Subject: Stacker for the end of our profile lines

We build roll-forming lines for steel tunnel profiles, about four a year. The finished pieces still come off by hand-guided hoist. We need a gantry vacuum stacker that takes each piece in from the line, carries it over a fence and lays it on a stack.

A piece is 2,460 mm long and 1,140 mm wide, with a flat crown 1,000 mm wide and sides 45 mm deep. The sheet is 3 to 6 mm thick and often oily. Allow 150 kg. The piece arrives crown up, the crown's underside 1,184 mm above the floor, at up to 30 m/min. We want a piece stacked every 30 seconds, ten to a stack, with edges true within 5 mm.

The empty stack level should be 0.85 to 1.05 m high. A forklift fetches the stack, so no legs of the frame may stand beside or in front of it. The fence must be at least 1.4 m high. For cleaning, the pads must park clear of the infeed.

There is room for 5.0 m along the line, 5.5 m across it and 4.2 m of height. Site cranes lift 1.5 t. The line supplies 400 V with room for 2.6 kW of rated motor power, air at 6 bar, and oil at 125 bar and 60 l/min. Its desk takes the controls.

Vacuum handling must follow EN 13155: hold at least twice the load, keep it if air or power fails, and warn if the vacuum drops.

We would build it ourselves. We are steel fabricators; our lathe turns up to 1 m and our milling bed is 4 m long. Please aim for a build cost of about 90,000 euros.

# The design

**What has to move, and how far**

The piece weighs up to 150 kg, or 1.47 kN. I put the stack's centre 1,895 mm in front of the infeed's centre. The pads must also park behind the infeed, which takes 2,805 mm of travel in all. I allow 3,000 mm between buffers; limit switches 60 mm before each end leave 2,880 mm.

The fence is 1,605 mm high. With the pad faces at 1,762 mm, the sides of a 4 mm piece hang down to 1,713 mm and pass 108 mm above it. On the stack's 945 mm level a 3 mm piece is gripped at 948 mm, so the head must go down 814 mm. The lift has 850 mm: 820 down and 30 up.

**Keeping the forklift's side open**

A jointed-arm robot needs a pedestal near the stack, and it would have to carry the long gripper as well as the piece. That class of arm takes too much of the 90,000 euros. Four posts round the whole area would block the forklift. So the four posts stand round the infeed, and two runways overhang the front pair by 1,850 mm.

A knee brace meets each runway 970 mm ahead of the post's centre. At the end of travel the front wheel is 1,625 mm ahead of that centre, but only 655 mm beyond the brace.

The posts are 180 x 260 x 10 tube. The drive's 5 kN peak acts 2,600 mm above their feet. Shared by four free-standing posts, it would sway the track 1,250 x 2,600³ / (3EI) = 0.5 mm. Ties and braces reduce that. The 10 mm wall also takes M10 threads directly.

**Wheels or profiled rails**

Profiled linear rails need a machined seat on each runway, and at 4,750 mm the runways are longer than the milling bed. I use four flanged steel wheels on 40 x 30 flat bar, welded to the runways. This is also the cheaper way.

Only the left wheels guide. Their 43 mm groove leaves 1.5 mm each way. The right wheels have 46 mm grooves, so the bridge binds only at a gauge error of 1.5 + 3 = 4.5 mm. Shims at the rear tie and oversize runway holes let the fitters set the gauge. Hook plates under the track keep the bridge down.

The bridge has two 100 x 280 x 6 girders. I estimate 925 kg for the bridge and 445 kg for the head. Even with all that and the piece at mid-span, 14.9 kN, the stress is 6.8 kN m / 286,000 mm³ = 24 MPa in each girder, and the sag is about 0.9 mm.

**One motor for both sides**

Two motors would need a second drive and electronic squaring. One 1.5 kW servo motor turns both pinions through a 20:1 reducer and a 40 mm cross shaft. It gives 4.8 x 20 x 0.95 / 0.045 = 2.0 kN and 0.7 m/s. For 1,520 kg that means 1.3 m/s². At 45 N m each half shaft winds up by about 0.2 mm at the teeth. Split couplings let the bridge be squared once.

The motor's brake has 6 N m. One of 10 N m would push the piece with about 440 N in an emergency stop, and on oily sheet, at a friction of 0.1, the pads hold only 540 N. With 6 N m the push is 440 x 6 / 10 = 264 N. The bridge takes longer to stop, so I checked the buffers. At 0.7 m/s the 1,520 kg carry 372 J, and I allow 50 J for the turning drive. Over the 60 mm behind a limit switch the brake takes 6 x 20 / 0.045 x 0.06 = 160 J. That leaves about 130 J for each of the two buffers, which take 200 J. With no braking each would get 211 J, so switch, relay and brake must act within about 70 ms; their delays have to be added up before release.

**Lifting with the line's own oil**

An electric screw lifting 5.85 kN at 0.2 m/s needs 1.2 kW before losses. With 1.5 kW for travel and 1.1 kW for the infeed, that breaks the 2.6 kW limit. The oil is already there, so an 80/56 cylinder lifts the head. Its ring area of 2,564 mm² needs 23 bar for the static load, and 31 l/min going up. Going down takes 60 l/min, the whole supply. A counterbalance valve bolted to the rod port holds the load without any pipe in between.

Two 80 mm chromed columns guide the head in bronze bushes 470 mm apart. The piece's centre lies 290 mm from the lift axis, so 427 N m / 0.47 m / 2 = 0.45 kN falls on each bush: under 0.1 MPa. An emergency stop with the head down adds about 2 kN, still under 0.5 MPa. At 1,520 mm the columns are too long for the lathe. They are sawn from ground bar and their ends are ground.

The rod must not guide as well. Clamped to the head with 400 mm of free rod, it would push back with 12EI/L³ = 19 kN for each millimetre of offset. So the head hangs on a spherical sleeve in a greased bronze seat that slides 3 mm each way.

**Thirteen pads on a flat crown**

One large pad loses everything at one leak. I use thirteen oval pads, each with its own ejector, check valve and vacuum switch, in two rows 840 mm apart. Their outer edges lie 452 mm from the middle, inside the crown's 500. Springs let each pad give 40 mm.

At 60 kPa one pad holds 8,770 mm² x 0.06 = 526 N. An even share of the load is 113 N. The pads' middle lies 347 mm from the piece's, so the worst pad carries about twice that, and holds 2.3 times its load. The pads clamp anywhere along slotted aluminium bars, so for the heaviest pieces they can be slid toward the infeed's stop. The head lifts only when every pad reads 60 kPa.

**Infeed and stack**

Sixteen steel wheels on eight shafts carry the piece to a padded stop. Chains link the shafts, so one motor drives them all: 71 rpm on 148 mm wheels is 33 m/min. The shafts stand 444.5 mm apart, exactly 35 chain pitches, so the short chains need no tensioner. The long first chain has an idler.

Two stands carry the stack on four rollers. A piece against the infeed's stop has its middle 290 mm nearer the stop than the frame's. Stands set evenly about the frame would leave about 70% of the stack on the left one, and forks set midway between them would lift it off-centre, so that it could tip off. So both stands lie 290 mm toward the stop and share the stack evenly.

**Making four a year**

No volume here pays for castings or press tools. The frame, bridge, head and stands are sawn S355 tube and laser-cut plate, welded and painted. The weldment of the bridge is 3,868 mm wide and fits the milling bed, so the bush seats are finished in line after welding. Shafts are C45 and turned, unless they are too long. Motors, reducers, cylinder, valves, bearings, racks, ejectors and energy chains are bought.

**Hoses, cables and assembly**

Lines climb beside the right rear post, cross on trays and reach the bridge and the head through two self-supporting chains. The travel chain's stops leave the oil hoses a 135 mm inside radius; they need 130. Oil and air enter at a block below the electrical box, each with its own thread size.

The fitters bolt up posts and ties, lay and align the runways, set up the infeed, and crane on the finished bridge with its cylinder. The columns follow, and the head with its bars, then the energy chains, fences and stands, and last the lines. Bushes are greased through nipples, and an ejector can be changed in place.

**Check against the brief**

- 150 kg and twice the load: met by calculation, 2.3 at the worst pad.
- Load kept on failure, and warning: check valves, counterbalance valve, motor brake and vacuum switches provide it; to be tested.
- Oily sheet: to be tested. An emergency stop pushes the piece with about 264 N; at a friction of 0.1 the pads hold 540 N, twice the push. The drive's 5 kN peak would push with 490 N, so the desk must cap it while a piece hangs. Running into the buffers after a stop from full speed would push with well over 540 N, so the piece could slip; the desk must also limit the speed near both ends while a piece hangs, and that limit has yet to be worked out.
- 30 seconds: to be tested. Moves take about 20 s, plus gripping and release.
- Arrival at 1,184 mm: met. 30 m/min: met, 33.
- Edges within 5 mm: to be tested. The guide wheels alone allow 3 mm. Nothing in the model yet guides the piece across the infeed, or keeps the stack from rolling on its rollers; side guides and a roller lock must be added first.
- Ten to a stack: met by calculation, 15 kN in all; each roller carries 3.8 kN, or 1.9 kN on each of its two bearings. If only two rollers carried, it would be 3.8 kN; a 6205 is rated 7.8 kN at rest.
- Stack level: met, 945 mm. Fence: met, 1,605 mm.
- Forklift access: met by the frame; to be checked again with the guards in place. Parking: met, with the front pads 45 mm behind the infeed's rear guard; a piece left on the infeed would still reach under them.
- Space: met without the guards still to come, 4.59 m along the line, 4.94 m across at the travel chain's furthest reach, and 3.80 m high with the head up.
- 1.5 t crane: met by estimate, 925 kg for the bridge; to be weighed.
- Supplies: met, 1.5 + 1.1 = 2.6 kW of rated motor power. Lowering at 0.2 m/s would take 60.3 l/min of oil, so the supply holds it just below that speed.
- 90,000 euros: not costed; parts and hours must be priced before release. Flat-bar rails, one travel motor and the line's oil serve it.

Some weak spots stay open. If every welding error adds up, the rod's float runs out with the head down, and I estimate 0.4 kN of side force on the rod; the float must grow, or the cylinder's maker must allow that force. At the cylinder's stall, 125 bar x 2,564 mm² = 32 kN, I estimate 290 MPa in the head's yoke. S355 of 25 mm yields at 345 MPa, but the section weakened by the rod's recess must be calculated before I call it safe. One need is missed, the guarding of the stands. Anyone can walk under a hanging piece, so guards that stay locked while a piece hangs over the stands, and stop the bridge and the head when open, must come with the stacker; their place, clear of the forklift's way, and their cost have to be worked out. The infeed's sides and rear are open too, and need guards as well.

The model below has no such guards. I hold back its release until they are in it.

design.py (build123d, millimetres) builds the pieces and their assembly, and ends with product, the parts list, where each made piece names the folder of its shop programs. Its other words: bodies: what moves as one, the first standing still; joins: how the copies of a body hold; joints: a tree, each at 0 in the pose drawn; stops: copies that meet at the end of a range; loops: pins that close a linkage; couples: gears, screws, belts and cables; springs: their two ends; cables: drawn only; order: each copy with the way it comes from, and how far; show: about six seconds of the product at work; stands: false if it is held, hung or bolted down; mounted: what a wall, door or bench holds; carries: the load of its use; yearly: how many are made in a year; spec: the ratings, loads, sizes and flows of such a product; drives: what moves each axis; tools: tool points with their payload. Part 1 of 6:

FILE: design.py
"""Gantry vacuum stacker for roll-formed tunnel profiles.

X runs along the bridge, Y along the runways, Z up; the origin is on the floor between the front posts.
Sections are (width, height, wall), plates (length, width, thickness), turned profiles lists of (diameter, z).
"""

import math
from collections import defaultdict
from functools import cache

from build123d import *


X, Y, Z = Vector(1, 0, 0), Vector(0, 1, 0), Vector(0, 0, 1)
SIDES = (-1, 1)


def corners(x, *ys):
    """Points mirrored about both axes."""
    return sorted({(i * x, j * y) for i in SIDES for j in SIDES for y in ys})


# ---- Standard parts
CLEAR = {5: 5.5, 6: 6.6, 8: 9, 10: 11, 12: 13.5, 16: 17.5}  # ISO 273, medium
PITCH = {5: 0.8, 6: 1, 8: 1.25, 10: 1.5, 12: 1.75}
HEX_HEAD = {10: (16, 6.4), 12: (18, 7.5), 14: (21, 8.8), 16: (24, 10)}  # ISO 4017: across flats, height
THIN_NUT = {12: 6, 16: 8}  # ISO 4035: height
CAP_HEAD = {5: (8.5, 4), 6: (10, 5), 8: (13, 6), 10: (16, 8), 12: (18, 10)}  # ISO 4762: head, key
G14, G14_PITCH = 13.2, 1.337  # ISO 228 G1/4
G38, G34 = 16.7, 26.4  # ISO 228 G3/8 and G3/4
G12, G12_PITCH = 21, 1.814  # ISO 228 G1/2
B6205 = (25, 33.6, 34.2, 52, 15)  # ISO 15: bore, over the inner ring, inside the outer ring, outside, width
B6005 = (25, 32, 32.6, 47, 12)
B6208 = (40, 52.8, 53, 80, 18)
B2207 = (35, 48, 48.2, 72, 23)
RING_GRIP = 0.02  # interference in the housings (N7); half of it on the axles (k5)
CLIP25 = (23.9, 31, 1.2, 1.3)  # DIN 471: groove, outside, thickness, groove width
CLIP40 = (37.5, 47, 1.75, 1.85)
KEY12 = (50, 12, 8, 5)  # DIN 6885 A: length, width, height, depth in the shaft
KEY10 = (32, 10, 8, 5)
KEY10_LONG = (63, 10, 8, 5)
KEY8 = (32, 8, 7, 4)
KEY8_SHORT = (28, 8, 7, 4)
KEY_IN_HUB = 3.3
SET_SCREW = (8, 16)  # ISO 4026
WASHER10 = (20, 10.5, 2)  # ISO 7089
MOTOR_FLANGE, MOTOR_SPIGOT, MOTOR_SHAFT, MOTOR_BOLTS = (200, 12), (130, 3.5), (24, 50), corners(58.3, 58.3)  # IEC 60072 flange FF165
CHAIN_PITCH, CHAIN_ROLLER, CHAIN_INSIDE, CHAIN_OUTSIDE, CHAIN_PLATE = 12.7, 8.51, 7.75, 17, 11.8  # ISO 606 08B-1
UCF_SIDE, UCF_FLANGE, UCF_HUB, UCF_HEIGHT = 130, 16, 36, 51.2  # UCF208
UCF_BOLTS, UCF_RING, UCF_GRUB, UCF_GRUB_Z = corners(51, 51), 51.8, (8, 6), 43.2
LEAD = 1  # lead-in chamfer
EDGE_BREAK = 0.5  # on the large plates that hands meet
GROUND_LEAD = (0.5, 4)  # bars that are too long for the lathe get a ground taper in place of a chamfer
CLIP_BAND, CLIP_WALL, CLIP_LEG, CLIP_REACH = 15, 2.8, 2.2, 9  # rubber-lined clips to DIN 3016-1
VENT = 10  # lets the air out of a tube that is welded shut; half as wide in thin walls

# ---- Posts
RUNWAY_X = 1825
POST_PITCH = 2700
POST = (180, 260, 10)  # the wall is tapped M10
SOLE_T = 12
FOOT_TOP = 50
BASE, BASE_SHIFT = (300, 420, 25), 40
BASE_ANCHORS, ANCHOR_HOLE = [(-100, -170), (-100, 170), (BASE_SHIFT, -170)], 24  # none lies under a side tie
POST_LEVELLER, BASE_LEVELLERS = (16, 80), [(BASE_SHIFT + x, y) for x, y in corners(58, 175)]
GUSSET_OUTLINE, GUSSET_T = [(80, 0), (200, 0), (200, 25), (145, 225), (80, 225)], 10
POST_TOP = 2220
POST_LENGTH = POST_TOP - FOOT_TOP
POST_CAP = (270, 400, 25)
CAP_BOLTS = corners(113, 55, 165)
RUNWAY_PAD_HOLE, FLANGE_BOLT = 22, (16, 50, 34, 3)  # the runway floats 3 mm each way until it is aligned and bolted
SADDLE = (100, 360, 20)
INNER_X = RUNWAY_X - POST[0] / 2

# ---- Ties and beams between the posts
TIE, BEARER = (100, 150, 3), (100, 150, 8)  # the bearer's wall is tapped M8
TIE_PLATE, TIE_BOLTS = (140, 230, 15), corners(50, 97)
SIDE_TIE_Z, BEARER_Z, FOOT_BEAM_Z = 215, 665, 175
TIE_LENGTH = POST_PITCH - POST[1] - 2 * TIE_PLATE[2]
BEAM = (100, 200, 3)
BEAM_PLATE, BEAM_BOLTS = (180, 220, 15), corners(72, 85)
BEAM_LENGTH = 2 * (INNER_X - BEAM_PLATE[2])
FRONT_BEAM_Y, FRONT_BEAM_Z = 20, 880
TOP_TIE = (150, 300, 5)  # the wall is tapped M5
TOP_TIE_PLATE, TOP_TIE_BOLTS = (270, 320, 20), corners(108, 0, 130)
TOP_TIE_Y, TOP_TIE_Z = 2675, 2460
TOP_TIE_SHIM = 3  # nominal; its thickness is chosen to set the gauge

# ---- Runways
RUNWAY = (150, 320, 8)
RUNWAY_BOTTOM = POST_TOP + 2 * POST_CAP[2] + SADDLE[2]
RUNWAY_TOP = RUNWAY_BOTTOM + RUNWAY[1]
RUNWAY_FRONT, RUNWAY_REAR, END_CAP_T = -1850, 2900, 8
RUNWAY_LENGTH = RUNWAY_REAR - RUNWAY_FRONT - 2 * END_CAP_T
RUNWAY_IN, RUNWAY_OUT = RUNWAY_X - RUNWAY[0] / 2, RUNWAY_X + RUNWAY[0] / 2
TOP_TIE_LENGTH = 2 * (RUNWAY_IN - 2 * TOP_TIE_PLATE[2] - TOP_TIE_SHIM)
TRACK, TRACK_X, TRACK_LENGTH = (150, 10), 1795, 4350
TRACK_TOP = RUNWAY_TOP + TRACK[1]
STOP, STOP_RADIUS, STOP_X = (150, 90, 25), 25, 1765
RAIL = (40, 30)
RAIL_LENGTH = TRACK_LENGTH - 2 * STOP[2]
RAIL_TOP = TRACK_TOP + RAIL[1]
BUFFER_D, BUFFER_H, BUFFER_STUD, BUFFER_RISE, BUFFER_SHIFT = 63, 50, 12, 58, 43  # its whole foot lies on the stop
CAM_LENGTH, CAM_Z, OVERTRAVEL = 100, 2560, 60  # braking from the switch leaves 130 J for each buffer

# ---- Knee braces
BRACE = (150, 100, 6)
BRACE_ANGLE = 50
KNEE_PLATE, KNEE_BOLTS, KNEE_Z = (190, 270, 20), corners(76, 27, 100), 1307
BRACE_PLATE, BRACE_BOLTS = (200, 300, 15), corners(80, 110)
KNEE_Y = -POST[1] / 2 - 2 * KNEE_PLATE[2]
BRACE_TOP = RUNWAY_BOTTOM - 2 * BRACE_PLATE[2]
BRACE_LENGTH = (BRACE_TOP - KNEE_Z) / math.sin(math.radians(BRACE_ANGLE))
BRACE_Y = KNEE_Y - BRACE_LENGTH * math.cos(math.radians(BRACE_ANGLE))

# ---- Cable ways on the frame
CHAIN_X = -2040
TROUGH, TROUGH_LENGTH, TROUGH_FRONT, TROUGH_Z = (160, 35, 3), 2200, -1770, 2469
TROUGH_BRACKET, TROUGH_BRACKET_T = [(0, 0), (-220, 0), (-220, -15), (0, -90)], 10
TROUGH_BRACKETS = (50, 1100, 2150)
MAST, MAST_LENGTH, MAST_FOOT = (60, 60, 3), 544, (90, 90, 6)
MAST_TOP = RUNWAY_TOP + MAST_FOOT[2] + MAST_LENGTH
MAST_PLATE, MAST_PLATE_Y, MAST_SCREWS = (110, 200, 6), 2730, corners(42, 60)
TRAY, TRAY_LENGTH = (200, 80, 2), 2100
TRAY_Z = MAST_TOP + MAST_PLATE[2]
TRAY_SCREWS = [(y, mast + x) for mast, side in ((0, 1), (RUNWAY_X, -1)) for x, y in MAST_SCREWS if x * side > 0]
RISER, RISER_X, RISER_Z, RISER_LENGTH = (110, 70, 1.5), 1630, 800, 2300
RISER_Y = TOP_TIE_Y + TOP_TIE[0] / 2
RISER_SCREW_X, RISER_SCREW_ZS = 40, (830, TOP_TIE_Z)
LOOM_Y = 2785
RISER_EXIT, RISER_HOSE_X = 1500, 40  # the hoses part, and the cables leave the riser between them
TRAY_WINDOW, TRAY_WINDOW_XS = (60, 150), {-1: 1980, 1: 1570}
INLET_PLATE, INLET_PLATE_Z = (210, 320, 8), 700
BULKHEAD, BULKHEAD_Z, BULKHEAD_SCREW_X = (180, 50, 45), 545, 30
BULKHEAD_PORTS = {"return": (-60, G12, G34), "air": (0, G38, G38), "pressure": (60, G12, G12)}  # x, upper and lower thread
REAR_FACE = POST_PITCH + POST[1] / 2
INLET_BOX, INLET_BOX_Z, INLET_BOX_FEET, GLAND_H = (160, 160, 110), 1150, 200, 18  # on the right rear post
TOP_GLANDS = {"power": (55, 50), "encoder": (20, 66), "control": (-20, 82)}  # across the box, and off the post
BOTTOM_GLANDS = {"left stop": (-40, 20), "earth": (30, 20), "right stop": (60, 20), "feed power": (-60, 48), "feed encoder": (-42, 66), "arrival": (-24, 82)}
STOP_STATION, STOP_STATION_FEET, STOP_STATION_Z, STOP_STATION_YS = (68, 68, 53), 90, 1300, {-1: 55, 1: POST_PITCH}

# ---- Fences
FENCE_TUBE = (40, 40, 2)
FENCE_BAY, FENCE_HEIGHT, FENCE_Y, FENCE_ZS = 1130, 660, -100, (165, 945)
FENCE_LENGTH = 3 * FENCE_BAY + FENCE_TUBE[0]
STILE_LENGTH = FENCE_HEIGHT - 2 * FENCE_TUBE[1]
STILE_BOLTS = (100, 480)
FENCE_SPACER, FENCE_SPACER_HOLE, FENCE_GAP = (20, 4), 20.3, INNER_X - FENCE_LENGTH / 2
MESH_PITCH, MESH_WIRE, MESH_DEPTH, MESH_CELLS = 35, 3, 6.2, (32, 18)

# ---- Wheel conveyor: the profile comes from the right
CONVEYOR_Y, CONVEYOR_ROWS, CONVEYOR_X, CONVEYOR_LENGTH = 860, 360, -2225, 4215
CONVEYOR_FOOT, CONVEYOR_BOLTS = (80, 180, 10), corners(0, 72)
CONVEYOR_Z = BEARER_Z + BEARER[1] / 2 + CONVEYOR_FOOT[2]
WHEEL_RAIL, WHEEL_RAIL_X, WHEEL_RAIL_LENGTH = (90, 40, 4), -1610, 3600
WHEEL_RAIL_TOP = CONVEYOR_Z + BEAM[1] + WHEEL_RAIL[1]
BRACKET_PAD, BRACKET_SCREWS = (130, 40, 20), corners(56, 0)
BRACKET_Z = WHEEL_RAIL_TOP + BRACKET_PAD[2]
BRACKET_AXLE, BRACKET_HEAD, BRACKET_POST, BRACKET_T, BRACKET_FOOT = 100, 62, 40, 20, 12
BRACKET_RIB, BRACKET_RIB_T, BRACKET_RIB_RADIUS = (46, 60), 12, 11  # where a rib meets the foot, and the post
BRACKET_SEAT, BRACKET_HOLE = 13, 41
SET_CHAIN_PITCHES, SET_COUNT, FIRST_SET_X = 35, 8, -1200
SET_PITCH = SET_CHAIN_PITCHES * CHAIN_PITCH
SET_XS, SET_Z = [FIRST_SET_X + k * SET_PITCH for k in range(SET_COUNT)], BRACKET_Z + BRACKET_AXLE
DISC_D, DISC_W, DISC_HUB, DISC_RIM, DISC_WEB, DISC_CHAMFER = 148, 38, 46, 124, 6, 2
CONVEYOR_TOP = SET_Z + DISC_D / 2
SET_SHAFT_D, SET_SHAFT_TIP, SET_SPACER, HUB_PLAY = 30, 5, (32, 25.2, 14), 0.03
HUB_PRESS = 0.04  # the front wheel's seat, 25 H7/s6
SET_BEARING = DISC_W / 2 + SET_SPACER[2] + B6005[4] / 2  # each bearing stands so far before its wheel
BRACKET_SHIFT = BRACKET_T / 2 - BRACKET_SEAT + B6005[4] / 2  # from a bearing's middle to its bracket's
BRACKET_YS = {row: CONVEYOR_Y + row * (CONVEYOR_ROWS + BRACKET_SHIFT) - SET_BEARING for row in SIDES}

# ---- End stop of the conveyor, and the profile against it
STOP_FACE, STOP_FACE_X, STOP_TOP = (480, 425, 10), -1535, 1485
STOP_SIDE, STOP_BACK_T = (135, 395, 5), 6
STOP_BACK_X = STOP_FACE_X - STOP_FACE[2] - STOP_SIDE[0]
STOP_PAD, STOP_PAD_Y, STOP_PAD_Z, STOP_PAD_SCREWS = (160, 140, 15), 160, 1130, [(-50, -20), (50, -20)]
STOP_BEARER, STOP_BEARER_XS = (90, 50, 5), (-2180, -1895)
STOP_BEARER_LENGTH = BRACKET_YS[1] - BRACKET_YS[-1] + BEAM[0]
STOP_SEAT, STOP_FOOT, STOP_BOLTS = (80, 50, 25), (150, 50, 25), corners(20, 0)
STOP_SEAT_Z = CONVEYOR_Z + BEAM[1] + STOP_BEARER[1]
CHEEK_Z, CHEEK_Y, CHEEK_T = STOP_SEAT_Z + STOP_SEAT[2], 225, 8  # the cheeks' outer faces, from the conveyor's middle
CHEEK_OUTLINE = [(0, 225), (0, 420), (-170, 390), (-235, 325), (-485, 165), (-510, 55), (-575, 45), (-575, 0), (-105, 0), (-105, 25)]
ARRIVAL_Z = CONVEYOR_TOP - 45  # the switch looks up at the profile across 10 mm
PROFILE_LENGTH, PROFILE_CREST, PROFILE_WIDTH, PROFILE_DROP, PROFILE_T = 2460, 1000, 1140, 45, 4
PROFILE_X = STOP_FACE_X + STOP_PAD[2]

# ---- Feed drive: a motor and worm reducer on the stop's front cheek, and a chain from each wheel set to the next
FEED_CHAIN_PITCHES, FEED_REDUCTION, FEED_SPEED = 70, 20, 425
FEED_X = FIRST_SET_X - FEED_CHAIN_PITCHES * CHAIN_PITCH
FEED_MOTOR_D, FEED_MOTOR_CORE, FEED_MOTOR_LENGTH, FEED_MOTOR_FINS = 180, 156, 275, (50, 200)
FEED_COWL_Z, FEED_COWL_RADIUS, FEED_COWL_WALL, FEED_PLATE, FEED_PLATE_Z = 190, 35, 2, (45, 66, 1), 135
TERMINAL_BOX, TERMINAL_BOX_Z, TERMINAL_REACH = (98, 98, 64), 115, 134  # at the rear
FEED_GLANDS, FEED_GLAND_REACH = {"feed power": 135, "feed encoder": 95}, 110  # along the motor, and off its axis
WORM_CASE, WORM_CENTRES, WORM_REACH = (206, 238, 134), 90, 130  # a size 90 reducer
WORM_SPIGOT, WORM_BOLTS, WORM_HOLLOW, WORM_BORE, WORM_WHEEL, WORM = (110, 3), corners(46, 46), (50, 140), 35, (140, 30), (39, 70)
WORM_Y = CONVEYOR_Y - CHEEK_Y - WORM_CASE[2] / 2
SPROCKET_TEETH, SPROCKET_TIP, SPROCKET_HUB, SPROCKET_W, SPROCKET_ROW = 16, 69.5, 50, 31, 7.2
SPROCKET_RADIUS = CHAIN_PITCH / (2 * math.sin(math.pi / SPROCKET_TEETH))
SPROCKET_SEAT = CONVEYOR_ROWS + DISC_W / 2 + SET_SPACER[2]  # from the conveyor's middle
CHAIN_GUARD, CHAIN_GUARD_Y, CHAIN_GUARD_TOP, CHAIN_GUARD_SLOT = (75, 100, 1.5), 1243, SET_Z + 45, 46
CHAIN_GUARD_SPANS, GUARD_STAY_XS = {-1: (-2150, -90), 1: (-88, 1972)}, {-1: (-1530, -530), 1: (355, 1690)}
GUARD_STAY = (80, 80, 3)  # an angle
IDLER_X, IDLER_Z = FEED_X + 7 * CHAIN_PITCH, SET_Z - 2 * SPROCKET_RADIUS  # under the feed chain's slack strand
IDLER_LUG, IDLER_LUG_Z, IDLER_SLOT_ZS = (70, 300, 6), 985, (1035, 1090)  # raising the idler takes up more than one link
IDLER_LUG_X, IDLER_LUG_Y = IDLER_X + 15, BRACKET_YS[1] + BEAM[0] / 2  # the feed shaft's bearing slides off past the lug
IDLER_HUB, IDLER_SLEEVE, IDLER_STUD, IDLER_NUT = (46, 12), (25, 26), (16, 29), (24, 17)

# ---- Stacking stands
STAND_X, STAND_Y, STAND_WIDTH, STAND_DEPTH, STAND_TOP = 735, -1035, 520, 1050, 720
STACK_X = PROFILE_X + PROFILE_LENGTH / 2  # the stands lie evenly about the stack's middle
STAND_TUBE, STAND_CAP_T = (150, 150, 4), 5
LEG_LENGTH = STAND_TOP - STAND_TUBE[1] - FOOT_TOP
STAND_CROSS_LENGTH = STAND_WIDTH - 2 * STAND_CAP_T
STAND_SIDE_LENGTH = STAND_DEPTH - 2 * STAND_TUBE[0]
STAND_FOOT, STAND_FOOT_AT = (665, 310, 20), (62, 490)
STAND_LEVELLER, STAND_LEVELLERS = (12, 100), [(-300, -125), (0, -125), (300, -125), (300, 125)]
STAND_ANCHORS, STAND_ANCHOR_HOLE = [(-150, -120), (150, -120)], 20
STAND_TIE, STAND_TIE_YS = (40, 25, 2), {-1: -445, 1: 605}
STAND_TIE_LENGTH = 2 * (STAND_X + STAND_FOOT_AT[0]) - STAND_FOOT[0]
ROLLER_D, ROLLER_BORE, ROLLER_LENGTH, ROLLER_SEAT = 70, 46, 450, 18
ROLLER_Y, ROLLER_Z = 445, 910
ROLLER_TOP = ROLLER_Z + ROLLER_D / 2
CARRY, CARRY_RADIUS, PROFILE_CLEAR = Vector(0, STAND_Y - CONVEYOR_Y, ROLLER_TOP - CONVEYOR_TOP), 200000, 3000
CARRY_TURN = -math.degrees(CARRY.length / CARRY_RADIUS)
AXLE_D, AXLE_LENGTH, AXLE_TAP = 30, 470, 28
EAR, EAR_Y, EAR_Z = (180, 200, 20), 435, 750
ARM_LENGTH, ARM_LEAN, ARM_HUB, ARM_EYE, ARM_CHAMFER = 125, 15, (105, 40), (62, 30), 2
ARM_WEB, ARM_WEB_INSET, ARM_SCREWS, ARM_GRIP, ARM_COUNTERBORE = (60, 36, 15), 5, corners(0, 30), 27, 20
ARM_Y, ARM_Z = ROLLER_Y - ARM_LENGTH * math.sin(math.radians(ARM_LEAN)), ROLLER_Z - ARM_LENGTH * math.cos(math.radians(ARM_LEAN))
BACKSTOP, BACKSTOP_Z, UPRIGHT_WIDTH, UPRIGHT_T = (AXLE_LENGTH, 70, 10), 870, 120, 25

# ---- Bridge
BRIDGE_Y = -980
TRAVEL = (-145, 2855)
GIRDER, GIRDER_OFFSET, GIRDER_LENGTH = (100, 280, 6), 300, 3210
BRIDGE_BOTTOM = 2620
BRIDGE_Z, BRIDGE_TOP = BRIDGE_BOTTOM + GIRDER[1] / 2, BRIDGE_BOTTOM + GIRDER[1]
GIRDER_GAP = 2 * GIRDER_OFFSET - GIRDER[0]
GIRDER_BACK = BRIDGE_Y + GIRDER_OFFSET + GIRDER[0] / 2
CARRIAGE_IN = GIRDER_LENGTH / 2
CARRIAGE_X, CARRIAGE_OUT = CARRIAGE_IN + GIRDER[0] / 2, CARRIAGE_IN + GIRDER[0]
CARRIAGE_FRONT, CARRIAGE_REAR = -1630, -430
STRIKER, STRIKER_Z = (48, 70, 12), 2690  # an ear of each carriage cap
CARRIAGE_LENGTH = CARRIAGE_REAR - CARRIAGE_FRONT - 2 * STRIKER[2]
CARRIAGE_VENT, CARRIAGE_VENT_ZS = 65, (2685, 2820)
CORNER_OUTLINE, TOP_PLATE_T = [(-35, 10), (10, 10), (330, 300), (330, 330), (-35, 330)], 6
DECK = (1320, 700, 20)
DIAPHRAGM, DIAPHRAGM_X, DIAPHRAGM_TOP = (260, GIRDER_GAP, 15), 525, 2780  # its seam lies below the upper bush
STAY_TOP = 2880
HOOK_SHIM, HOOK_BOLTS, HOOK_YS = (90, 100, 12), corners(25, 30), (-1540, -495)
HOOK, HOOK_SHIFT = (134, 100, 15), 22

# ---- Bridge wheels
WHEEL_YS = (-1480, -740)
WHEEL_TREAD, WHEEL_FLANGE, WHEEL_WIDTH, FLANGE_CHAMFER = 220, 240, 72, 2
DRUM_D, DRUM_BORE, DRUM_REACH = 212, 184, 78  # from the tread's middle toward the carriage
GUIDE_GROOVE, FLOAT_GROOVE = 43, 46  # the left wheels guide within 1.5 mm each way; the right ones float 3 mm for the gauge
WHEEL_RIB = (72, 24)  # bore and width between the bearings
WHEEL_PAD, STUB_BOLTS = (220, 220, 15), corners(56, 56)
STUB_PILOT, STUB_FLANGE, STUB_NECK, STUB_SHOULDER_D, STUB_LENGTH = (40, 8), (205, 16), (80, 68), 50, 141
WHEEL_MIDDLE = RUNWAY_X - CARRIAGE_OUT - WHEEL_PAD[2]
STUB_SEAT = (WHEEL_MIDDLE - WHEEL_RIB[1] / 2 - B6208[4], WHEEL_MIDDLE + WHEEL_RIB[1] / 2 + B6208[4])

# ---- Travel drive: rack, pinion and cross shaft
MODULE, TEETH, PRESSURE_ANGLE, BACKLASH = 3, 30, 20, 0.4
PITCH_RADIUS, TOOTH_PITCH = MODULE * TEETH / 2, math.pi * MODULE
RACK, RACK_X, RACK_TEETH, RACK_SHOULDER = (30, 30), 1758, 330, (12, 20)
RACK_LENGTH = RACK_TEETH * TOOTH_PITCH
RACK_SCREWS, RACK_SCREW_Z, RACK_GRIP = [RACK_LENGTH / 2 + 250 * k for k in range(-6, 7)], 11, 20  # across the rack, below its teeth
SHAFT_Y, SHAFT_Z = -520, TRACK_TOP + RACK[1] - MODULE + PITCH_RADIUS
CARRIAGE_SHAFT = SHAFT_Y - CARRIAGE_FRONT - STRIKER[2]
RACK_Y = SHAFT_Y - 21 * TOOTH_PITCH
SHAFT_BORE, SHAFT_D, SHAFT_PASSAGE = 40, 39.98, 50
COUPLING_D, COUPLING_LENGTH, COUPLING_XS, COUPLING_GAP, COUPLING_SEAT = 84, 100, (150, 1470), 2, 11
LINE_SHAFT_LENGTH = COUPLING_XS[1] - COUPLING_XS[0] - COUPLING_GAP
HOUSING_PAD, HOUSING, HOUSING_SCREWS, HOUSING_GRIP = (124, 124, 10), (124, 24), corners(35, 35), 16
PINION_BORE, PINION_HUB, PINION_BOSS, PINION_LENGTH = 35, (60, 12), (46, 2), 48
PINION_SHOULDER = CARRIAGE_OUT + HOUSING_PAD[2] + HOUSING[1] - B2207[4] - COUPLING_XS[1]
PINION_END = PINION_SHOULDER + B2207[4] + PINION_LENGTH
PINION_KEY_Z, PINION_SHAFT_LENGTH = PINION_END - PINION_LENGTH / 2, PINION_END - 1
END_WASHER = (48, 5)
PINION_GUARD, PINION_GUARD_LENGTH, PINION_GUARD_TOP = (138, 106, 3), 96, 2762
GUARD_FOOT, GUARD_SCREWS = (100, 40, 3), corners(35, 0)
BEARING_PAD, BRACKET_X, BRACKET_SLOT = (140, 140, 15), 330, 64
CENTRE_SHAFT_LENGTH = 296
COUPLING_SCREWS = corners(25, 30)
DRIVE_X, REDUCTION = 10, 20
REDUCER, REDUCER_TOP, HOLLOW_SHAFT = (130, 160), 268, (55, 140)
REDUCER_WHEEL, REDUCER_BOLTS = (126, 40), [(y, z) for y in (-40, 40) for z in (100, 165)]
MOTOR_D, MOTOR_CORE, MOTOR_LENGTH, MOTOR_FINS, MOTOR_DOME = 145, 124, 365, (40, 185), 45
MOTOR_PLATE, MOTOR_PLATE_Z = (50, 36, 1), 215
MOTOR_PLUG_X, MOTOR_PLUG_Y, MOTOR_PLUG_Z = 16, -110, 240
MOTOR_KEY_Z, MOTOR_BRAKE_Z, MOTOR_ENCODER_Z = -30, 225, 285
TORQUE_EYE, TORQUE_ARM_T, TORQUE_BUSH, TORQUE_LUG = (-160, 253), 10, (30, 14), (60, 75, 15)
TORQUE_ARM_X = DRIVE_X - (REDUCER[0] + TORQUE_ARM_T) / 2
TORQUE_OUTLINE = [(60, 80), (60, 185), (-135, 282), (-190, 282), (-190, 224), (-90, 224), (-60, 80)]

# ---- Lift
LIFT = (-820, 30)
COLUMN_X, COLUMN_D, COLUMN_LENGTH, COLLAR_D, COLLAR_H = 495, 80, 1520, 92, 35
COLUMN_FOOT_SCREWS = [(22 * math.cos(math.radians(a)), 22 * math.sin(math.radians(a))) for a in (90, 210, 330)]
COLUMN_DOWEL, DOWEL, DOWEL_DEPTH = [(0, -24)], (12, 40), 22  # it turns the foot to its screws
COLUMN_CAP, COLUMN_CAP_SCREWS, COLUMN_TAP = (110, 12), corners(0, 20), 30
FLAG, FLAG_REACH, FLAG_LENGTH = (25, 12), 117, 210
SLEEVE_D, SLEEVE_BORE, SLEEVE_Z, SLEEVE_LENGTH, SLEEVE_VENT_RISE = 150, 88, 2340, 540, 200
BUSH_D, BUSH_LENGTH, BUSH_PRESS, BUSH_PLAY = 95, 70, 0.08, 0.24  # pressing in and the column's chrome leave 0.12 of play
GREASE_GROOVE, GREASE_HOLE = (6, 1.5), 5  # width and depth
NIPPLE_RISES = (BUSH_LENGTH / 2, SLEEVE_LENGTH - BUSH_LENGTH / 2)
GLAND_T, GLAND_BORE, GLAND_SCREWS, GLAND_TAP, WIPER = 15, 82, corners(46, 46), 14, (92, 8)
CYLINDER_BORE, ROD_D, BARREL_D, CYLINDER_SIDE, PISTON_H = 80, 56, 90, 100, 40
CYLINDER_FLANGE, CYLINDER_BOLTS, CYLINDER_SPIGOT = (115, 180, 22), corners(41.5, 74.5), (105, 30)  # to ISO 6020-2, ME5
CYLINDER_HEAD, CYLINDER_CAP, TIE_RODS = 70, (950, 1005), corners(38, 38)
CAP_PORT_Z, PORT_REACH, PIPE_SOCKET = 975, 76, 12
ROD_THREAD, ROD_THREAD_LENGTH, ROD_NUT = 42, 56, (65, 27)
ROD_FLOAT, ROD_END_PLAY = 3, 0.5  # the rod's end slides and swivels in the yoke, so that the columns alone guide the head
ROD_WASHER, ROD_SLEEVE, ROD_SEAT = (76, 43, 5), (50, 42.4, 20), (76, 52, 8)  # outside, inside, length
ROD_COLLAR, ROD_SPHERE = (70, 2), 80  # the sleeve's collar with its rim, and the radius of its face
ROD_SPHERE_Z = ROD_COLLAR[1] - math.sqrt(ROD_SPHERE**2 - (ROD_COLLAR[0] / 2) ** 2)  # its centre, from the nut's face
ROD_HOLE, ROD_RECESS = ROD_SLEEVE[0] + 2 * ROD_FLOAT, (ROD_SEAT[0] + 2 * ROD_FLOAT, 15)
PIPE, PIPE_BEND, LINK_BEND, LINK_LEG = (16, 2), 48, 40, 55
LOAD_VALVE = (50, 100, 44)  # on the rod port
LOAD_VALVE_X = -(CYLINDER_SIDE + LOAD_VALVE[0]) / 2
CONDUIT, CONDUIT_BEND, CONDUIT_X, CONDUIT_END = (12, 1.5), 30, 128, 2830
CONDUIT_STAY = (50, GIRDER_GAP, 10)
MANIFOLD, MANIFOLD_SCREWS = (100, 100, 90), [(36, -34), (36, 34)]
VALVE_AB, VALVE_PT, VALVE_SCREWS = 8.75, 10.4, [(x, side * y) for x, y in ((-21.5, 15.5), (19, 16.25)) for side in SIDES]  # ISO 4401 size 03
VALVE_PIN = (11.5, -16.25)  # its locating pin G; T lies above and P below
OIL_PORT_Y, OIL_PORT_DEPTH, OIL_GALLERY, OIL_DRILLING, GALLERY_SHIFT = 20, 20, 10, 7.5, 3
UNION_STUD, UNION_SEAT, UNION_H, UNION_NUT = 14, 18.5, 37, (30, 20.5)  # ISO 8434-1, 16 S with a G1/2 stud
MANIFOLD_X = LOAD_VALVE_X - 2 * LINK_BEND - VALVE_AB - GALLERY_SHIFT
SANDWICH, OIL_VALVE, SHUTOFF_PLUG, STACK_SCREW = (66, 46, 40), (66, 46, 42), (-63, 40), (5, 130)
OIL_Z = BRIDGE_BOTTOM + MANIFOLD[2] / 2
PIPE_X = MANIFOLD_X - VALVE_AB - GALLERY_SHIFT
PIPE_RUN = (-PIPE_X - CYLINDER_SIDE / 2 - UNION_SEAT, CAP_PORT_Z - MANIFOLD[2] - UNION_SEAT)
CONDUIT_RUN = (CONDUIT_X - PORT_REACH + PIPE_SOCKET, BRIDGE_BOTTOM + CAP_PORT_Z - CONDUIT_END)
HOSE_LANES = {"air": -130, "return": -95, "pressure": 95}  # from the bridge's middle
HOSE_STAY, HOSE_STAY_XS, HOSE_ARM, HOSE_ARM_Y = (50, GIRDER_GAP, 10), (-1270, -865), (390, 40, 6), -1245

# ---- Electrics on the bridge
ARM_PLATE, ARM_PLATE_X, ARM_PLATE_RADIUS = (470, 100, 6), -1845, 45
ARM_FLOOR, ARM_FLOOR_X, ANCHOR_PAD = (470, 160, TOP_PLATE_T), -1880, (140, 50, 10)
JUNCTION, JUNCTION_AT, JUNCTION_WALL, JUNCTION_LID = (400, 300, 135), (-1595, -1300), 3, 15
JUNCTION_SCREWS = [(x, y) for x in (-170, 170) for y in (90, 130)]
JUNCTION_Z = BRIDGE_TOP + TOP_PLATE_T
SHELF, SHELF_OFFSET = (400, 140, TOP_PLATE_T), 80
LINES_IN, ENTRY_H = {"power": 20, "encoder": -20, "control": -60, "earth": -100}, 60  # places along the box's wall
LINES_OUT, EXIT_H = {"slow": 12, "transducer": 19, "encoder": 28, "power": 40, "valve": 51, "shut-off": 58, "control": 68}, 16
ENTRY_GROMMET, ENTRY_GROMMET_AT = (9, 70, 20), ((JUNCTION[0] - JUNCTION_WALL) / 2, 41, 6)
SWITCH_ENTRIES = (0, 30)
IO_STATION = (80, 260, 90)
DUCT, DUCT_LENGTH, DUCT_Y, DUCT_SCREWS = (80, 36, 2), 820, -1260, (60, 410, 760)
DUCT_X = JUNCTION_AT[0] + JUNCTION[0] / 2 + 5
SWITCH, SWITCH_SCREWS = (70, 40, 40), [(-22, -12), (-22, 12)]
SWITCH_LUG, SWITCH_YS, SWITCH_X, SWITCH_Z = (50, 60, 8), (-1440, -760), -1662, 2575
SLOW_STAY, SLOW_BRACKET, SLOW_X, SLOW_SWITCH_AT = (100, GIRDER_GAP, 10), (85, 195, 8), 280, (46, 172)
SLOW_Y = BRIDGE_Y + SWITCH[2] / 2
SLOW_RAIL, SLOW_RAIL_Z, SLOW_RAIL_SCREWS = (25, 220, 6), 180, (85, 115)

# ---- Energy chains
LINK_PITCH, LINK_H, LINK_W, LINK_CHEEK, LINK_PLAY, LINK_BAR = 70, 55, 100, 4, 0.2, (14, 3)
LINK_PIN, LINK_PIN_WAIST, LINK_HEAD, LINKS_IN_BEND = 20, 3, 36, 8
LINK_SWING = (-0.1, 30)  # between the stop faces: straight, so that the chain carries itself, and as far as the hoses may bend
ANCHOR_FOOT, ANCHOR_RISE, ANCHOR_SCREW = (30, 6, 130), 28, 57
TRAVEL_LINKS, TRAVEL_CHAIN_YS = 31, (-195, -1595)
TRAVEL_CHAIN_ZS = (TROUGH_Z + TROUGH[2] + ANCHOR_RISE, BRIDGE_TOP - ANCHOR_PAD[2] - ANCHOR_RISE)
LIFT_LINKS, LIFT_CHAIN_FROM, LIFT_CHAIN_TO = 32, (-592, 3032), (-1020, 2265)
CHAIN_POST = (150, 240, 10)
CHAIN_UPRIGHT, CHAIN_UPRIGHT_LENGTH, STRUT_X, STRUT_TOP = (160, 65, 6), 430, -1020, 2100
LINE_D = {"power": 12, "encoder": 8, "control": 10, "earth": 6, "air": 12, "pressure": 20, "return": 20, "valve": 5, "shut-off": 5, "transducer": 5, "slow": 5,
          "feed power": 10, "feed encoder": 6}
# Each line's place across a link and toward the bend's centre. The oil hoses lie outermost: 135 is left on their inside at the links' stops.
LOOM = {"air": (24, 13), "power": (10, 13), "encoder": (-3, 13), "control": (-15, 13), "earth": (-26, 13), "pressure": (14, -14.5), "return": (-14, -14.5)}
LEAD_D, TUBE_D, SOCKET = 5, 8, 12
HOSE_BEND, LOOM_BEND = 150, 165  # on the centre line; an oil hose needs 130 on its inside
HOSE_ARM_TOP = TRAVEL_CHAIN_ZS[1] - LOOM["pressure"][1] - LINE_D["pressure"] / 2 - CLIP_WALL
RELEASE_D, RELEASE_PORT, RELEASE_RISE, RELEASE_ASIDE, RELEASE_OUTLET_H = 4, 7, 9, 7, 65  # a pilot tube beside each supply tube
EARTH_D, EARTH_TAG, EARTH_RISE = LINE_D["earth"], (22, 12, 1), 5
FRAME_EARTHS, BRIDGE_EARTH, GIRDER_EARTH_X, MOTOR_EARTH_Z = {"box": (30, 920), "bridge": (-60, 1300)}, (140, 110), 200, 60

# ---- Head
HEAD_BEAM, HEAD_BEAM_LENGTH, HEAD_CAP_T, HEAD_BEAM_Y, HEAD_BEAM_Z = (100, 100, 4), 2040, 5, 420, 2070
HEAD_DEPTH = 2 * HEAD_BEAM_Y + HEAD_BEAM[0]
STRUT = (100, HEAD_DEPTH - 2 * HEAD_BEAM[0], 10)
HEAD_ARM, HEAD_ARM_XS, NOSE = (60, 80, 4), (-630, -210, 210, 630), 30
HEAD_ARM_LENGTH = HEAD_DEPTH - 2 * NOSE
YOKE = (1320, 300, 25)
YOKE_Z = HEAD_BEAM_Z + HEAD_BEAM[1] / 2 + HEAD_ARM[1]
YOKE_TOP = YOKE_Z + YOKE[2]
ROD_WASHER_Z, ROD_SEAT_Z = YOKE_TOP + ROD_END_PLAY, YOKE_Z + ROD_RECESS[1] - ROD_SEAT[2]
ROD_Z, ROD_NUT_Z = ROD_WASHER_Z + ROD_WASHER[2], ROD_WASHER_Z - ROD_SLEEVE[2]
SEAT_SPHERE_Z = ROD_NUT_Z + ROD_SPHERE_Z - ROD_SEAT_Z
COLUMN_PAD, COLUMN_SEAT, COLUMN_FLOAT = (150, 150, 25), 5, 2  # the columns find the sleeves' centres before their screws are tightened
COLUMN_Z = YOKE_Z - COLUMN_SEAT
ROW_SHAFT_X, ROW_SHAFT_D, ROW_SHAFT_LENGTH, ROW_SHAFT_HOLE = 750, 50, 1000, 52
ROW_SHAFT_CHAMFER, ROW_SHAFT_TAP = 2, (10, 25)
SHAFT_PAD, SHAFT_PLATE, SHAFT_PLATE_BOLTS = (150, 84, 12), (140, 80, 15), corners(52, 23)
SLIDER_W, SLIDER_LENGTH, SLIDER_UP, SLIDER_DOWN, SLIDER_PLAY = 80, 220, 48, 68, 0.1  # long enough not to rack under a push at the bar
SLIDER_IN, SLIDER_Y = 130, 320  # its inner end and its screws, from the head's middle
SLIDER_SLIT, SLIDER_PINCH, SLIDER_PINCH_ZS, SLIDER_SCREW_X = 3, 36, (30, 110, 190), 25
HANGER, HANGER_Y, HANGER_SCREW_X = (120, 120, 20), 345, 42
BAR, BAR_LENGTH, BAR_Y, BAR_SLOTS, BAR_CORE = (40, 120), 2550, 370, (-36, -12, 12, 36), (9, 80)
SLOT_MOUTH, SLOT_LIP, SLOT_WIDE, SLOT_SIDE, SLOT_DEEP = 8.2, 4.5, 16, 9, 12.2  # profile slot 8, for M8 slot nuts
BAR_TOP = HEAD_BEAM_Z - SLIDER_DOWN - HANGER[2]
BAR_Z = BAR_TOP - BAR[1] / 2
UNIT_FOOT_T = 6
HEAD_UNITS = {"Air inlet": (-620, 0, 80), "Head box": (-340, 0, 130), "Valve block": (-150, 0, 80), "Regulator": (145, 0, 80)}  # x, y, screw pitch
VALVE_TOWER_X, VALVE_OUTLET_H, HEAD_BOX_SOCKETS = 60, 90, (-45, -22, 22, 45)
DISTRIBUTOR, DISTRIBUTOR_Y, DISTRIBUTOR_FEET, OUTLET_PITCH = (30, 140, 30), 120, 164, 18
DISTRIBUTOR_XS = {row: HEAD_UNITS["Valve block"][0] - row * VALVE_TOWER_X for row in SIDES}
HEAD_BOX, AIR_BLOCK, VALVE_BLOCK, AIR_PORT_H = (130, 100, 110), (60, 50, 75), (170, 50, 110), 30

# ---- Gripper stations
STATION_XS = {-1: (-935, -605, -330, 0, 330, 605, 840), 1: (-605, -330, 0, 330, 605, 840)}
FEELER_X, FEELER_STROKE, FEELER_Z, FEELER_ROD, FEELER_FOOT, FEELER_BODY = -168, 80, 1722, 10, (50, 18), (1830, 1985)
HOLDER, HOLDER_NOSE, HOLDER_AXIS, HOLDER_SCREW_X, HOLDER_FILLET = (70, 9, 30), (28, 44), 30, 26, 5.5
CLAMP_STRIP = (12, 6)
HOLDER_Z = BAR_Z + BAR_SLOTS[1]
PAD_Y = BAR_Y + BAR[0] / 2 + HOLDER_AXIS
PLUNGE, SWIVEL = 40, 15
STEM_D, STEM_PLAY, STEM_BORE, STEM_COLLAR, STEM_STEP, STEM_THREAD = 16, 0.1, 6, (26, 10), 19, 11
STEM_STUD, STEM_NUT = 17, (22, 8)  # the nut carries the load, so that the ejector may be turned
STEM_Z = 1818
STEM_SHOULDER = HOLDER_Z - HOLDER[2] / 2 - PLUNGE - STEM_Z
STEM_TOP = HOLDER_Z + HOLDER[2] / 2 - STEM_Z
STEM_SLOT, STEM_SLOT_Z = (PLUNGE + 8, 5.2, 2.5), HOLDER_Z - PLUNGE / 2 - STEM_Z
SPRING_D, SPRING_WIRE, SPRING_COILS, SPRING_FREE = 24, 1.8, 8, 92
SPRING_FITTED = STEM_SHOULDER + PLUNGE - STEM_COLLAR[1]
PAD_Z, PAD_STRAIGHT, BALL_D, BALL_RISE = 1762, 120, 16, 37
PAD_FOLDS = [(62, 0), (42, 8), (64, 15), (46, 23), (46, 36)]  # width, height
PAD_LENGTH = PAD_STRAIGHT + max(width for width, _ in PAD_FOLDS)
EJECTOR, EJECTOR_NECK, EJECTOR_REACH, SILENCER = (56, 24, 26), 10, 48, (14, 22)
EJECTOR_Z = STEM_Z + STEM_TOP + STEM_NUT[1] + EJECTOR_NECK + EJECTOR[2] / 2
SENSE_D, SENSE_SOCKET, SENSE_RISE = 4, (6, 8), 9.5  # the lead of each ejector's vacuum switch
INPUT_BOX, INPUT_BOX_X, INPUT_BOX_Z, INPUT_RISES = (70, 60, 25), -320, BAR_Z + BAR_SLOTS[2], (21, 7, -7, -21)  # behind each bar
TRUNK_D, TRUNK_H, TRUNK_Y = 6, 18, 250
TUBE_DROPS = dict(zip(STATION_XS[-1], (-70, -90, -110, 130, 160, 430, 405)))  # where each station's tube passes over the bar
TUBE_LANES = dict(zip(STATION_XS[-1], (50, 38, 25, 25, 25, 25, 42)))  # and how far it then lies outside the stems


# ======== Features that many pieces share

ON_BASE = (Align.CENTER, Align.CENTER, Align.MIN)


def block(size, x=0, y=0, z=0, mode=Mode.ADD):
    """A box that stands on z."""
    with Locations((x, y, z)):
        Box(*size, align=ON_BASE, mode=mode)


def boss(d, length, start=(0, 0, 0), way=Z, mode=Mode.ADD):
    with Locations(Plane(start, z_dir=way)):
        Cylinder(d / 2, length, align=ON_BASE, mode=mode)


def bore(d, depth, start=(0, 0, 0), way=Z):
    boss(d, depth, start, way, Mode.SUBTRACT)


def holes(d, spots, depth, z=0):
    with Locations(*[(x, y, z) for x, y in spots]):
        Cylinder(d / 2, depth, align=ON_BASE, mode=Mode.SUBTRACT)


def hexagon(across, length, start=(0, 0, 0), way=Z, mode=Mode.ADD):
    with BuildSketch(Plane(start, z_dir=way)) as sketch:
        RegularPolygon(across / 2, 6, major_radius=False)
    extrude(sketch.sketch, length, dir=way, mode=mode)


def outline(points, plane=Plane.XY):
    with BuildSketch(plane) as sketch:
        with BuildLine():
            Polyline(*points, close=True)
        make_face()
    return sketch.sketch


def half_section(*profile):
    """What is revolved about Z to give a turned piece."""
    return outline([(d / 2, z) for d, z in profile], Plane.XZ)


def hollow_section(width, height, wall):
    """EN 10219, outer corner radius twice the wall."""
    with BuildSketch() as sketch:
        RectangleRounded(width, height, 2 * wall)
        RectangleRounded(width - 2 * wall, height - 2 * wall, wall, mode=Mode.SUBTRACT)
    return sketch.sketch


def folded_section(width, height, sheet):
    """A U on y = 0, open to +y, inside radius one thickness."""
    with BuildSketch() as sketch:
        with Locations((0, height)):
            RectangleRounded(width, 2 * height, 2 * sheet)
            RectangleRounded(width - 2 * sheet, 2 * (height - sheet), sheet, mode=Mode.SUBTRACT)
            Rectangle(width, height, align=(Align.CENTER, Align.MIN), mode=Mode.SUBTRACT)
    return sketch.sketch

def rolled_section(width, height, wall):
    """A channel on y = 0, open to +y."""
    with BuildSketch() as sketch:
        Rectangle(width, height, align=(Align.CENTER, Align.MIN))
        with Locations((0, wall)):
            Rectangle(width - 2 * wall, height, align=(Align.CENTER, Align.MIN), mode=Mode.SUBTRACT)
    return sketch.sketch


def keyway(length, width, depth, shaft, z):
    """A closed slot in the +x side of a shaft."""
    with BuildSketch(Plane((shaft / 2 - depth, 0, z), x_dir=Z, z_dir=X)) as sketch:
        SlotOverall(length, width)
    extrude(sketch.sketch, depth, mode=Mode.SUBTRACT)


def unit_foot(screw_pitch):
    """The strip under a bought unit that two M6 screws hold."""
    block((24, screw_pitch + 18, UNIT_FOOT_T))
    holes(CLEAR[6], corners(0, screw_pitch / 2), UNIT_FOOT_T)


def tube(section, length):
    with BuildPart() as piece:
        extrude(hollow_section(*section), length)
    return piece.part


def flat_bar(section, length):
    with BuildPart() as piece:
        block((*section, length))
    return piece.part


def ring(outside, inside, length):
    with BuildPart() as piece:
        boss(outside, length)
        bore(inside, length)
    return piece.part


def plate(size, *patterns, radius=3):
    """A rectangular plate on z = 0; each pattern is (diameter, centres)."""
    with BuildPart() as piece:
        with BuildSketch():
            RectangleRounded(size[0], size[1], radius)
            for d, spots in patterns:
                with Locations(*spots):
                    Circle(d / 2, mode=Mode.SUBTRACT)
        extrude(amount=size[2])
    return piece.part


def shaped_plate(points, thickness, *patterns):
    with BuildPart() as piece:
        extrude(outline(points), thickness, dir=Z)
        for d, spots in patterns:
            holes(d, spots, thickness)
    return piece.part


def deburred(blank):
    """A plate whose outline is broken on both faces."""
    with BuildPart() as piece:
        add(blank)
        faces = piece.faces().sort_by(Axis.Z)
        chamfer(faces[0].outer_wire().edges() + faces[-1].outer_wire().edges(), EDGE_BREAK)
    return piece.part


def end_cap(section, thickness):
    return plate((section[0], section[1], thickness), radius=2 * section[2])


def channel(form, section, length, d=0, spots=()):
    """Holes in the web are (across, along)."""
    with BuildPart() as piece:
        extrude(form(*section), length)
        for x, z in spots:
            bore(d, section[2], (x, 0, z), Y)
    return piece.part


CENTRE = [(0, 0)]


# ======== Frame


def post(side, front):
    """Tapped toward the other post of its side for the ties, inward for the beam and the fences, and outward for the electrics."""
    inward, along = -side * X, Y if front else -Y
    if front:
        spots = [(FRONT_BEAM_Y + y, FRONT_BEAM_Z + z) for y, z in BEAM_BOLTS]
        spots += [(FENCE_Y, foot + FENCE_TUBE[1] + z) for foot in FENCE_ZS for z in STILE_BOLTS]
    else:
        spots = [(y, FOOT_BEAM_Z + z) for y, z in TIE_BOLTS]
    with BuildPart() as piece:
        extrude(hollow_section(*POST), POST_LENGTH)
        for y, z in spots:
            bore(10, POST[0], (0, y, z - FOOT_TOP), inward)
        for level in (SIDE_TIE_Z, BEARER_Z):
            for x, z in TIE_BOLTS:
                bore(10, POST[1], (x, 0, level + z - FOOT_TOP), along)
        if front == (side < 0):
            for end in SIDES:
                bore(6, POST[0], (0, STOP_STATION_YS[side] - POST_PITCH * (not front) + end * STOP_STATION_FEET / 2, STOP_STATION_Z - FOOT_TOP), -inward)
        if side > 0 and not front:
            for x, z in [*FRAME_EARTHS.values(), *[(0, INLET_BOX_Z + end * INLET_BOX_FEET / 2) for end in SIDES]]:
                bore(6, POST[1], (x, 0, z - FOOT_TOP), Y)
    return piece.part


def make_left_front_post():
    return post(-1, front=True)


def make_right_front_post():
    return post(1, front=True)


def make_left_rear_post():
    return post(-1, front=False)


def make_right_rear_post():
    return post(1, front=False)


def make_base_plate():
    return deburred(plate(BASE, (ANCHOR_HOLE, BASE_ANCHORS), (16, BASE_LEVELLERS), (VENT, [(BASE_SHIFT, 0)])))


def make_sole_plate():
    return deburred(plate((BASE[0], BASE[1], SOLE_T), (ANCHOR_HOLE, BASE_ANCHORS)))


def make_post_gusset():
    return shaped_plate(GUSSET_OUTLINE, GUSSET_T)


def make_post_cap():
    return deburred(plate(POST_CAP, (16, CAP_BOLTS)))


def make_runway_pad():
    return deburred(plate(POST_CAP, (RUNWAY_PAD_HOLE, CAP_BOLTS)))


def make_saddle():
    return deburred(plate(SADDLE))


def make_side_tie():
    return tube(TIE, TIE_LENGTH)


def make_bearer():
    start = (POST_PITCH - TIE_LENGTH) / 2
    with BuildPart() as piece:
        extrude(hollow_section(*BEARER), TIE_LENGTH)
        for beam in BRACKET_YS.values():
            for x, y in CONVEYOR_BOLTS:
                bore(8, BEARER[1], (x, 0, beam + y - start), Y)
    return piece.part


def make_foot_beam():
    return tube(TIE, BEAM_LENGTH)


def make_tie_plate():
    return plate(TIE_PLATE, (CLEAR[10], TIE_BOLTS), (VENT, CENTRE))


def make_front_beam():
    return tube(BEAM, BEAM_LENGTH)


def make_beam_plate():
    return plate(BEAM_PLATE, (CLEAR[10], BEAM_BOLTS), (VENT, CENTRE))


def make_top_tie():
    with BuildPart() as piece:
        extrude(hollow_section(*TOP_TIE), TOP_TIE_LENGTH)
        for side in SIDES:
            bore(5, TOP_TIE[0], (0, 0, TOP_TIE_LENGTH / 2 + RISER_X + side * RISER_SCREW_X), X)
    return piece.part


def make_top_tie_plate():
    return deburred(plate(TOP_TIE_PLATE, (CLEAR[12], TOP_TIE_BOLTS), (VENT, CENTRE)))


def make_top_tie_pad():
    return deburred(plate(TOP_TIE_PLATE, (12, TOP_TIE_BOLTS)))


def make_top_tie_shim():
    return plate((*TOP_TIE_PLATE[:2], TOP_TIE_SHIM), (CLEAR[12], TOP_TIE_BOLTS))


def make_runway():
    with BuildPart() as piece:
        extrude(hollow_section(*RUNWAY), RUNWAY_LENGTH)
        bore(VENT, RUNWAY[1], (0, 0, 0.7 * RUNWAY_LENGTH), -Y)
    return piece.part


def make_runway_cap():
    return deburred(end_cap(RUNWAY, END_CAP_T))


def make_track_plate():
    return flat_bar(TRACK, TRACK_LENGTH)


def make_rack_shoulder():
    with BuildPart() as piece:
        block((*RACK_SHOULDER, round(RACK_LENGTH)))
        for along in RACK_SCREWS:
            bore(8, RACK_SHOULDER[0], (-RACK_SHOULDER[0] / 2, RACK_SCREW_Z - RACK_SHOULDER[1] / 2, along), X)
    return piece.part


def make_rail():
    return flat_bar(RAIL, RAIL_LENGTH)


def make_end_stop():
    with BuildPart() as piece:
        with BuildSketch() as face:
            Rectangle(STOP[0], STOP[1], align=(Align.CENTER, Align.MIN))
            fillet(face.vertices().group_by(Axis.Y)[-1], STOP_RADIUS)
        extrude(amount=STOP[2])
        for side in SIDES:  # one hole for each hand
            bore(10, BUFFER_STUD + 4, (side * BUFFER_SHIFT, BUFFER_RISE, STOP[2]), -Z)
    return piece.part


def make_switch_target():
    return flat_bar(RAIL, CAM_LENGTH)


def make_knee_brace():
    slope = math.radians(BRACE_ANGLE)
    with BuildPart() as piece:
        extrude(hollow_section(*BRACE), BRACE_LENGTH + BRACE[0], both=True)
        split(bisect_by=Plane((0, 0, 0), z_dir=(-math.sin(slope), 0, math.cos(slope))))
        split(bisect_by=Plane((0, 0, BRACE_LENGTH), z_dir=(-math.cos(slope), 0, -math.sin(slope))))
    return piece.part


def make_knee_plate():
    return plate(KNEE_PLATE, (CLEAR[12], KNEE_BOLTS), (VENT, CENTRE))


def make_knee_pad():
    return plate(KNEE_PLATE, (12, KNEE_BOLTS))


def make_brace_plate():
    return plate(BRACE_PLATE, (CLEAR[12], BRACE_BOLTS))


def make_brace_pad():
    return plate(BRACE_PLATE, (12, BRACE_BOLTS))


def make_chain_trough():
    return channel(rolled_section, TROUGH, TROUGH_LENGTH, CLEAR[6], [(side * ANCHOR_SCREW, TRAVEL_CHAIN_YS[0] + LINK_PITCH / 2 - TROUGH_FRONT) for side in SIDES])


def make_cable_trough():
    return channel(rolled_section, TROUGH, TROUGH_LENGTH)


def make_trough_pad():
    """It gives the chain's fixed end a full thread under the thin trough."""
    return plate(ANCHOR_PAD, (6, corners(ANCHOR_SCREW, 0)))


def make_trough_bracket():
    return shaped_plate(TROUGH_BRACKET, TROUGH_BRACKET_T)


def make_tray_mast():
    return tube(MAST, MAST_LENGTH)


def make_mast_foot():
    return plate(MAST_FOOT)


def make_mast_plate():
    return plate(MAST_PLATE, (6, MAST_SCREWS), (VENT, [(0, TOP_TIE_Y - MAST_PLATE_Y)]))


def tray(side):
    with BuildPart() as piece:
        add(channel(rolled_section, TRAY, TRAY_LENGTH, CLEAR[6], TRAY_SCREWS))
        with BuildSketch(Plane.XZ):
            with Locations((side * (LOOM_Y - MAST_PLATE_Y), TRAY_WINDOW_XS[side])):
                RectangleRounded(*TRAY_WINDOW, 10)
        extrude(amount=-TRAY[2], mode=Mode.SUBTRACT)
    return piece.part


def make_left_tray():
    return tray(-1)


def make_right_tray():
    return tray(1)


def make_riser():
    return channel(rolled_section, RISER, RISER_LENGTH, CLEAR[5], [(side * RISER_SCREW_X, z - RISER_Z) for side in SIDES for z in RISER_SCREW_ZS])


def make_inlet_plate():
    block_screws = [(side * BULKHEAD_SCREW_X, BULKHEAD_Z + BULKHEAD[2] / 2 - INLET_PLATE_Z) for side in SIDES]
    riser_screws = [(side * RISER_SCREW_X, RISER_SCREW_ZS[0] - INLET_PLATE_Z) for side in SIDES]
    return deburred(plate(INLET_PLATE, (8, block_screws), (5, riser_screws)))


def make_bulkhead():
    """The site's oil and air lines screw in from below, each with a thread of its own size."""
    with BuildPart() as piece:
        block(BULKHEAD)
        for x, upper, lower in BULKHEAD_PORTS.values():
            bore(12, BULKHEAD[2], (x, 0, 0))
            bore(lower, OIL_PORT_DEPTH, (x, 0, 0))
            bore(upper, OIL_PORT_DEPTH, (x, 0, BULKHEAD[2]), -Z)
        for side in SIDES:
            bore(CLEAR[8], BULKHEAD[1], (side * BULKHEAD_SCREW_X, -BULKHEAD[1] / 2, BULKHEAD[2] / 2), Y)
    return piece.part


# ======== Fences, conveyor and stands


def make_fence_rail():
    return tube(FENCE_TUBE, FENCE_LENGTH)


def make_fence_stile():
    with BuildPart() as piece:
        extrude(hollow_section(*FENCE_TUBE), STILE_LENGTH)
        bore(VENT / 2, FENCE_TUBE[1], (0, 0, STILE_BOLTS[0]), Y)
    return piece.part


def make_fence_end_stile():
    with BuildPart() as piece:
        extrude(hollow_section(*FENCE_TUBE), STILE_LENGTH)
        for z in STILE_BOLTS:
            bore(FENCE_SPACER_HOLE, FENCE_TUBE[0], (-FENCE_TUBE[0] / 2, 0, z), X)
    return piece.part


def make_fence_spacer():
    """It runs through the stile, so that its screw can't crush the tube."""
    return ring(FENCE_SPACER[0], FENCE_SPACER[0] - 2 * FENCE_SPACER[1], FENCE_TUBE[0] + FENCE_GAP)


def make_conveyor_beam():
    return vented_tube(BEAM, CONVEYOR_LENGTH, -Y)


def make_conveyor_cap():
    return end_cap(BEAM, STAND_CAP_T)


def make_conveyor_foot():
    return plate(CONVEYOR_FOOT, (CLEAR[8], CONVEYOR_BOLTS))


def make_conveyor_rail():
    """A channel that stands on its flanges."""
    return channel(rolled_section, WHEEL_RAIL, WHEEL_RAIL_LENGTH)


def make_bracket_pad():
    return plate(BRACKET_PAD, (8, BRACKET_SCREWS))


def make_wheel_bracket():
    """A post with a round head, on a foot with two ribs. Its origin is the shaft's axis, and the bearing goes in from +z."""
    foot, post, (toe, crest), relief = BRACKET_FOOT - BRACKET_AXLE, BRACKET_POST / 2, BRACKET_RIB, (BRACKET_T - BRACKET_RIB_T) / 2
    seat = B6005[3] - RING_GRIP
    with BuildPart() as piece:
        with BuildSketch():
            with Locations((0, -BRACKET_AXLE)):
                Rectangle(BRACKET_PAD[0], BRACKET_FOOT, align=(Align.CENTER, Align.MIN))
                Rectangle(BRACKET_POST, BRACKET_AXLE, align=(Align.CENTER, Align.MIN))
                Polygon((-toe, BRACKET_FOOT), (toe, BRACKET_FOOT), (post, crest), (-post, crest), align=None)
            Circle(BRACKET_HEAD / 2)
            Circle(BRACKET_HOLE / 2, mode=Mode.SUBTRACT)
        extrude(amount=BRACKET_T)
        with BuildSketch(Plane.XY, Plane.XY.offset(BRACKET_T - relief)):
            with Locations(*[(side * (post + toe / 2), foot) for side in SIDES]):
                RectangleRounded(toe, crest, BRACKET_RIB_RADIUS, align=(Align.CENTER, Align.MIN))
        extrude(amount=relief, mode=Mode.SUBTRACT)
        with Locations((0, 0, BRACKET_T)):
            CounterSinkHole(seat / 2, seat / 2 + LEAD, BRACKET_SEAT, counter_sink_angle=90)
        for x, _ in BRACKET_SCREWS:
            bore(CLEAR[8], BRACKET_FOOT, (x, -BRACKET_AXLE, BRACKET_T / 2), Y)
    return piece.part
